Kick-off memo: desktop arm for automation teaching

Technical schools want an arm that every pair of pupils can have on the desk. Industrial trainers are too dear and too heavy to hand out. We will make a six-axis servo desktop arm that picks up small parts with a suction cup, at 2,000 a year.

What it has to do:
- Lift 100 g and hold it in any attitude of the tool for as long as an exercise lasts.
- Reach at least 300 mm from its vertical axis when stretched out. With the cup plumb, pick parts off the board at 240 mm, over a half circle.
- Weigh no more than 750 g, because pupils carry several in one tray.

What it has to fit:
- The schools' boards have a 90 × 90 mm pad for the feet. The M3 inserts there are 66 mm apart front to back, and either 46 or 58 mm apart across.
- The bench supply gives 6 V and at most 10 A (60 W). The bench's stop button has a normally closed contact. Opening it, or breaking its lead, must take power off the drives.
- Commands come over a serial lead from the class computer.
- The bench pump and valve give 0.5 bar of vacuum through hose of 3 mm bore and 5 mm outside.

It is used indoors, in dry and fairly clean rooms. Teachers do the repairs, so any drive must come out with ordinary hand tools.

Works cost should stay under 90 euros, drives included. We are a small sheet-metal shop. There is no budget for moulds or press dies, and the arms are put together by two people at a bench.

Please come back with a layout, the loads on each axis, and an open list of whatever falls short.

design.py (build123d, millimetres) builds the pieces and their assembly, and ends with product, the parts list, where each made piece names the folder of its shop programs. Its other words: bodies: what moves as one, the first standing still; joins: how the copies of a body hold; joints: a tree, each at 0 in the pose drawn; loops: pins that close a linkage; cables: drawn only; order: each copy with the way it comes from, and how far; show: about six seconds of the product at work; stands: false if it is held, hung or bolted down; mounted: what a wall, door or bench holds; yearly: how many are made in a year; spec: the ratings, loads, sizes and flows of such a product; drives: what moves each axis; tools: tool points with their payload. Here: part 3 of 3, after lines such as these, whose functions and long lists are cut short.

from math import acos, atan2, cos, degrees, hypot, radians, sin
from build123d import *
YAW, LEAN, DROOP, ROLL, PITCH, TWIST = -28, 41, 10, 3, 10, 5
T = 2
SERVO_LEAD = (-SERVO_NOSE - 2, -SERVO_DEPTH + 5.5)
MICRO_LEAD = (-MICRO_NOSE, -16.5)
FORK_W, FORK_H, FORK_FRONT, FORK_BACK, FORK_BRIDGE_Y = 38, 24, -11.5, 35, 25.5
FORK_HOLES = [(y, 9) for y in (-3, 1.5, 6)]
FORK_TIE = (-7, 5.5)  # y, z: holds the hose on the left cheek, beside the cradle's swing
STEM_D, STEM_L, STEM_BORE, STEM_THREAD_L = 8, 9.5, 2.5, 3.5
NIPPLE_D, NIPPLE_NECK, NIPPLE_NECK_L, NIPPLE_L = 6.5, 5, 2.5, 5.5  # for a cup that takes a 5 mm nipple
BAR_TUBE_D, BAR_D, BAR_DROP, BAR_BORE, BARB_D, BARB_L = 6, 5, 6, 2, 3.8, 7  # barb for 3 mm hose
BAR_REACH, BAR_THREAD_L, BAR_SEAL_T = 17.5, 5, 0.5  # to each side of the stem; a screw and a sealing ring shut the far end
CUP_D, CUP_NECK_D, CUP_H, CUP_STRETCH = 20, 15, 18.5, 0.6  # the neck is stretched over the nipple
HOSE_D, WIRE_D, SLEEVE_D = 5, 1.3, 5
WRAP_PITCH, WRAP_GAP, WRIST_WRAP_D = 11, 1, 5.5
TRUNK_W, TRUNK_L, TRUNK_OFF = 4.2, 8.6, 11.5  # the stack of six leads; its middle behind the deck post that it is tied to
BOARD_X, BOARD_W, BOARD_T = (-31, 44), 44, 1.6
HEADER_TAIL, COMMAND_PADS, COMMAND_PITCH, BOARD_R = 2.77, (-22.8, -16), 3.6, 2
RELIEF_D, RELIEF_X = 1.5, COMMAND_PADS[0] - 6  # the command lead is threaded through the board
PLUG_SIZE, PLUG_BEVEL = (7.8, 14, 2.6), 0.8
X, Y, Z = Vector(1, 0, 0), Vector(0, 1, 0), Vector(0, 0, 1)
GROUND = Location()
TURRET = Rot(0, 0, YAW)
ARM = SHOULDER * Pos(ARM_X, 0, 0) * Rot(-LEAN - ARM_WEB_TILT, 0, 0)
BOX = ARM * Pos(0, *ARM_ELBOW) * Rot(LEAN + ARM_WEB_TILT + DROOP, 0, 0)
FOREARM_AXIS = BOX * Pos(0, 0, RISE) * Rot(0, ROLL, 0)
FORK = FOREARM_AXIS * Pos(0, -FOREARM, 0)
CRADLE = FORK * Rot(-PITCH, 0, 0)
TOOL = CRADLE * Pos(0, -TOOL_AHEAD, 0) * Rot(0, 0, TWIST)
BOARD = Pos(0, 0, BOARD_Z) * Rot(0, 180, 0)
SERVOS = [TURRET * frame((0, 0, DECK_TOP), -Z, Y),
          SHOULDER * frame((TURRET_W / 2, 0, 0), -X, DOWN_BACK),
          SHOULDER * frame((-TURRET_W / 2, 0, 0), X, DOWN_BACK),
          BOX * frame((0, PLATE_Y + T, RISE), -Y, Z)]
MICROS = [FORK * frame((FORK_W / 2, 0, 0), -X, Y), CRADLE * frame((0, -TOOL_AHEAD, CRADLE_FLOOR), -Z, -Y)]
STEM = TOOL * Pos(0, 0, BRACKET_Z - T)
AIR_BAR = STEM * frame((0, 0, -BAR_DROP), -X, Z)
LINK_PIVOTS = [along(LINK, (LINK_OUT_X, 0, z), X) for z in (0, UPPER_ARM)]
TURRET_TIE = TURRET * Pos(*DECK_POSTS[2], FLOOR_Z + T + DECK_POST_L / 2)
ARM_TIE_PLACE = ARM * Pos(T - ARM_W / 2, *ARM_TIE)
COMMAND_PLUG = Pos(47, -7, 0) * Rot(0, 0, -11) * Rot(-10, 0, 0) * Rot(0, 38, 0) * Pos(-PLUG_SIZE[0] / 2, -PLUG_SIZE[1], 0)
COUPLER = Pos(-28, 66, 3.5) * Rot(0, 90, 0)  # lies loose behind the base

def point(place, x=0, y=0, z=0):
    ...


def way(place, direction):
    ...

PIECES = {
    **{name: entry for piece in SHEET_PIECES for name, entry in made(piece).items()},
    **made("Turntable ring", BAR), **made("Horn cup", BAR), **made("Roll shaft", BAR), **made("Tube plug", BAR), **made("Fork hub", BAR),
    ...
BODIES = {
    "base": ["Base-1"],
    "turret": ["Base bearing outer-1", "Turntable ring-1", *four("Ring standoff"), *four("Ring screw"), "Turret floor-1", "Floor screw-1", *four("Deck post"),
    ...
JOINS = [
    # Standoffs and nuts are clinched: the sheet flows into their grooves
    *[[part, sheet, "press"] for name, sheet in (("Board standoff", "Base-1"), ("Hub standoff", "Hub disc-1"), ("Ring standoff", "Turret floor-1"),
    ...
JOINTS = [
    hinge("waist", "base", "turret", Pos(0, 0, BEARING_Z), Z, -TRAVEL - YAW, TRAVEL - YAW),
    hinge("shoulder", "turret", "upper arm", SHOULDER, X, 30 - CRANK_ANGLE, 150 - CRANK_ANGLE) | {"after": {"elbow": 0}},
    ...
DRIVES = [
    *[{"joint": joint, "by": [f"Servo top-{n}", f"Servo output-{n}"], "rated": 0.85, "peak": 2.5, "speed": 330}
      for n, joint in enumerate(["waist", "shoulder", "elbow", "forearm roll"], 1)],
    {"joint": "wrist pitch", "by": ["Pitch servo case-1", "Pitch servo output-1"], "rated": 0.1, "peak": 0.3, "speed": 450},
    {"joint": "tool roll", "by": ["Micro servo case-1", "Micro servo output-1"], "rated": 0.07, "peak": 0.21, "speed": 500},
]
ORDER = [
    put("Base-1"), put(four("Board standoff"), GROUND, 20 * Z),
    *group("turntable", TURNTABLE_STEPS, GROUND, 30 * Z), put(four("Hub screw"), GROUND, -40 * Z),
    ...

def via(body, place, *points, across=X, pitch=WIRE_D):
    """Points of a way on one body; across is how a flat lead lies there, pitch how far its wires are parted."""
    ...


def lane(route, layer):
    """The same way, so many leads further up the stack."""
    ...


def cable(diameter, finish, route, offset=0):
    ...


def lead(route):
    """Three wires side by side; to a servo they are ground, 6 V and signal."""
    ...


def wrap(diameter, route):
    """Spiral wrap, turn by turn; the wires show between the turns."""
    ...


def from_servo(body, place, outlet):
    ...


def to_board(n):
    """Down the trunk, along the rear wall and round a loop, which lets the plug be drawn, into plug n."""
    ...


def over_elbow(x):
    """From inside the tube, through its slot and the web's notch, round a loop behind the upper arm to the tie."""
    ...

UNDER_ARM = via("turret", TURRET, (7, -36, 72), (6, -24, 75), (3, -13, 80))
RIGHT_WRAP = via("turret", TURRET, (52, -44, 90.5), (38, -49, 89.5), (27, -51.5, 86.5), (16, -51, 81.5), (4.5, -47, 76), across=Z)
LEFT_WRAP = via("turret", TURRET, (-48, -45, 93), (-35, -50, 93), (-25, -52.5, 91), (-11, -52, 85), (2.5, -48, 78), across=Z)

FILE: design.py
WRIST_WRAP = via("forearm", FORK, (27, -12, 7), (22.5, -13, 12.5), (17.5, -10, 16),
                 ((FORK_W - T) / 2, FORK_HOLES[1][0], (FORK_H + WRIST_WRAP_D) / 2), (15.5, 12, 14.5), (10.5, 20, 10.5), (4.5, 24, 4), across=Y)
IN_TUBE = [*via("forearm", FORK, (2.4, FORK_BACK - 4, 0), (2.4, FORK_BACK + 14, 0)), *via("forearm", FOREARM_AXIS, (0, -97, 5))]
SLEEVE = over_elbow(-SLEEVE_D / 2)  # braided, over the wrist's leads where they slide in slot and notch
OVER_SHOULDER = [*via("upper arm", ARM, (-4, 3, 12)), *via("turret", TURRET, (1, -12, 81))]
LEADS = [
    [*from_servo("turret", SERVOS[0], SERVO_LEAD), *via("turret", TURRET, (0, -18.5, 74), (0, -14, 78), across=-X), *to_board(1)],
    [*from_servo("turret", SERVOS[1], SERVO_LEAD), *RIGHT_WRAP, *lane(UNDER_ARM, -0.5), *to_board(2)],
    [*from_servo("turret", SERVOS[2], SERVO_LEAD), *LEFT_WRAP, *lane(UNDER_ARM, 0.5), *to_board(3)],
    [*from_servo("elbow box", SERVOS[3], SERVO_LEAD), *via("elbow box", BOX, (0, 50, -6), (-4, 36, -19)),
     *via("upper arm", ARM, (-8.5, 16, 62), across=X + Y),
     *via("upper arm", ARM_TIE_PLACE, (1, 3, 20), *[(WIRE_D / 2, 0, z) for z in (5, 0, -3)], across=Y), *lane(OVER_SHOULDER, -1), *to_board(4)],
    [*from_servo("forearm", MICROS[0], MICRO_LEAD), *via("forearm", FORK, (32, -12.5, 1), across=Z), *WRIST_WRAP,
     *lane([*IN_TUBE, *SLEEVE], -0.5), *OVER_SHOULDER, *to_board(5)],
    [*from_servo("cradle", MICROS[1], MICRO_LEAD), *via("forearm", FORK, (2, 13, 2), (2, 16, -8), (2.4, 23, -9), (2.4, 27, -2)),  # slack for axis 5
     *lane([*IN_TUBE, *SLEEVE], 0.5), *lane(OVER_SHOULDER, 1), *to_board(6)],
]
COMMAND_LEAD = [*via("base", BOARD * Pos(0, COMMAND_PADS[1]), (COMMAND_PADS[0], 0, BOARD_T), (COMMAND_PADS[0], 0, BOARD_T + 1),
                     ((COMMAND_PADS[0] + RELIEF_X) / 2, 0, BOARD_T + 4), (RELIEF_X, 0, BOARD_T + 1), (RELIEF_X, 0, -1), across=-Y, pitch=COMMAND_PITCH),
                *via("base", GROUND, (34, -13, 17.2), (42, -9, 15.5), (46, -3, 9), across=-Y),
                *via("base", COMMAND_PLUG, (0, PLUG_SIZE[1] + 3, PLUG_SIZE[2] / 2), (0, PLUG_SIZE[1], PLUG_SIZE[2] / 2))]
HOSE_LANE = T - FORK_W / 2 + HOSE_D / 2  # between the fork's cheek and the cradle
HOSE = [
    *via("tool", AIR_BAR, *[(0, 0, BAR_REACH + z) for z in (0, BARB_L)]), *via("tool", TOOL, (-32.5, -2, -36)),
    *via("cradle", CRADLE, (-37.5, -15, -28), (-34, -23.5, -20.5), (-27, -33, -18), (-21, -41.5, -13), (-14, -43, -3.5), (-8.5, -36, 4), (-9, -24.5, 6.5)),
    *via("forearm", FORK, (-13.5, -13, 6.5), (HOSE_LANE, *FORK_TIE), (HOSE_LANE + 0.3, 1, 5.7), (-12.5, 11, 4), (-6, 22.5, 0.5),
         (-2.3, FORK_BACK - 2, 0), (-2.3, FORK_BACK + 14, 0)),
    *via("forearm", FOREARM_AXIS, (0, -97, -1)), *over_elbow(HOSE_D / 2), *via("upper arm", ARM, (-2, -2.5, 6)),
    *via("turret", TURRET, (-2, -36, 73), (-7, -41, 61), (-12.5, -39.5, 51), (-19.5, -31, 43.5), (-24, -19, 42), (-24.5, -8, 40.5), (-24.5, 8, 41),
         (-24.5, 21, 48), (-24, 26, 63), (-22.5, 31, 74.5), (-20, 42, 79), (-17.5, 53, 74.5), (-16, 57.5, 63), (-15, 51, 51)),
    *via("turret", TURRET_TIE, (-TRUNK_W / 2, TRUNK_OFF, 0), (-TRUNK_W / 2, TRUNK_OFF, -4), (-TRUNK_W / 2, TRUNK_OFF + 3, -15)),
    *via("base", GROUND, (3, 58, 11), (-7, 64, 5)), *via("base", COUPLER, (0, 0, 10), (0, 0, 2)),
]

# Rails: 6 V, 10 A from an outside supply to the board's XT30 socket; through the 10 A fuse and the board's power switch to the drives.
#        3.3 V, 50 mA to the controller, from a regulator ahead of that switch, behind a 0.1 A PTC: it stays awake when the drives are cut.
# Stop: the bench's mushroom button, normally closed, on the stop socket at the base's right end, in series with the slide switch.
#        Either one, or a broken or pulled lead, opens the power switch. Supply and button are outside, with their cables.
# Leads 1 to 4: standard servos of axes 1 to 4, 2 A at stall, on sockets 1 to 4, each behind a PTC that trips at 2.8 A.
# Leads 5 and 6: pitch servo, at most 1.2 A at stall, and the tool's micro servo, 0.7 A, on sockets 5 and 6,
#        each behind one that trips at 1.5 A. Sockets and wires bear 3 A.
# Command lead: ground, receive and transmit, through series resistors.
# Hose: from the cup to the coupler for an outside pump and valve, which the host works.
CABLES = [*[wire for route in [*LEADS, COMMAND_LEAD] for wire in lead(route)], cable(HOSE_D, "#dde4f4 plastic", HOSE),
          cable(SLEEVE_D, "black plastic", SLEEVE), *wrap(6.5, RIGHT_WRAP), *wrap(5, LEFT_WRAP), *wrap(WRIST_WRAP_D, WRIST_WRAP)]

product = {
    "name": "Six-axis servo desktop arm with suction cup",
    "yearly": 2000,
    "pieces": PIECES,
    "bodies": BODIES,
    "joins": JOINS,
    "joints": JOINTS,
    "loops": [{"between": ["link", "elbow box"], "at": point(LINK_PIVOTS[1]), "axis": way(BOX, X)}],
    "drives": DRIVES,
    "tools": [{"on": "Suction cup-1", "at": point(STEM, z=-STEM_L - CUP_H), "payload_kg": 0.1}],
    "cables": CABLES,
    "order": ORDER,
    "stands": False,
    "mounted": ["Base-1"],
    "show": [
        {"move": {"waist": -20, "shoulder": 75, "elbow": 26, "wrist pitch": -26, "forearm roll": -ROLL}, "seconds": 1.3},
        {"move": {"shoulder": 35, "elbow": -10, "wrist pitch": 10}, "seconds": 0.8},
        {"move": {"waist": 30, "elbow": -35, "forearm roll": 70, "wrist pitch": -60}, "seconds": 1},
        {"move": {"waist": 80, "elbow": -10, "forearm roll": -ROLL, "wrist pitch": 10, "tool roll": 80}, "seconds": 1},
        {"move": {"shoulder": 75, "elbow": 26, "wrist pitch": -26}, "seconds": 0.8},
        {"move": {"waist": 0, "shoulder": 0, "elbow": 0, "forearm roll": 0, "wrist pitch": 0, "tool roll": 0}, "seconds": 1.3},
    ],
    # The 0.5 bar is a vacuum, and the way goes on from the barb through the hose
    "spec": {"grams": 595, "volts": 6, "watts": 60,
             "loads": [{"joint": drive["joint"], "newton_metres": drive["peak"]} for drive in DRIVES],
             "flows": [{"of": "air", "bar": 0.5, "in": point(STEM, z=1 - STEM_L - NIPPLE_L), "out": point(AIR_BAR, z=BAR_REACH + BARB_L - 1), "bore": BAR_BORE}]},
}
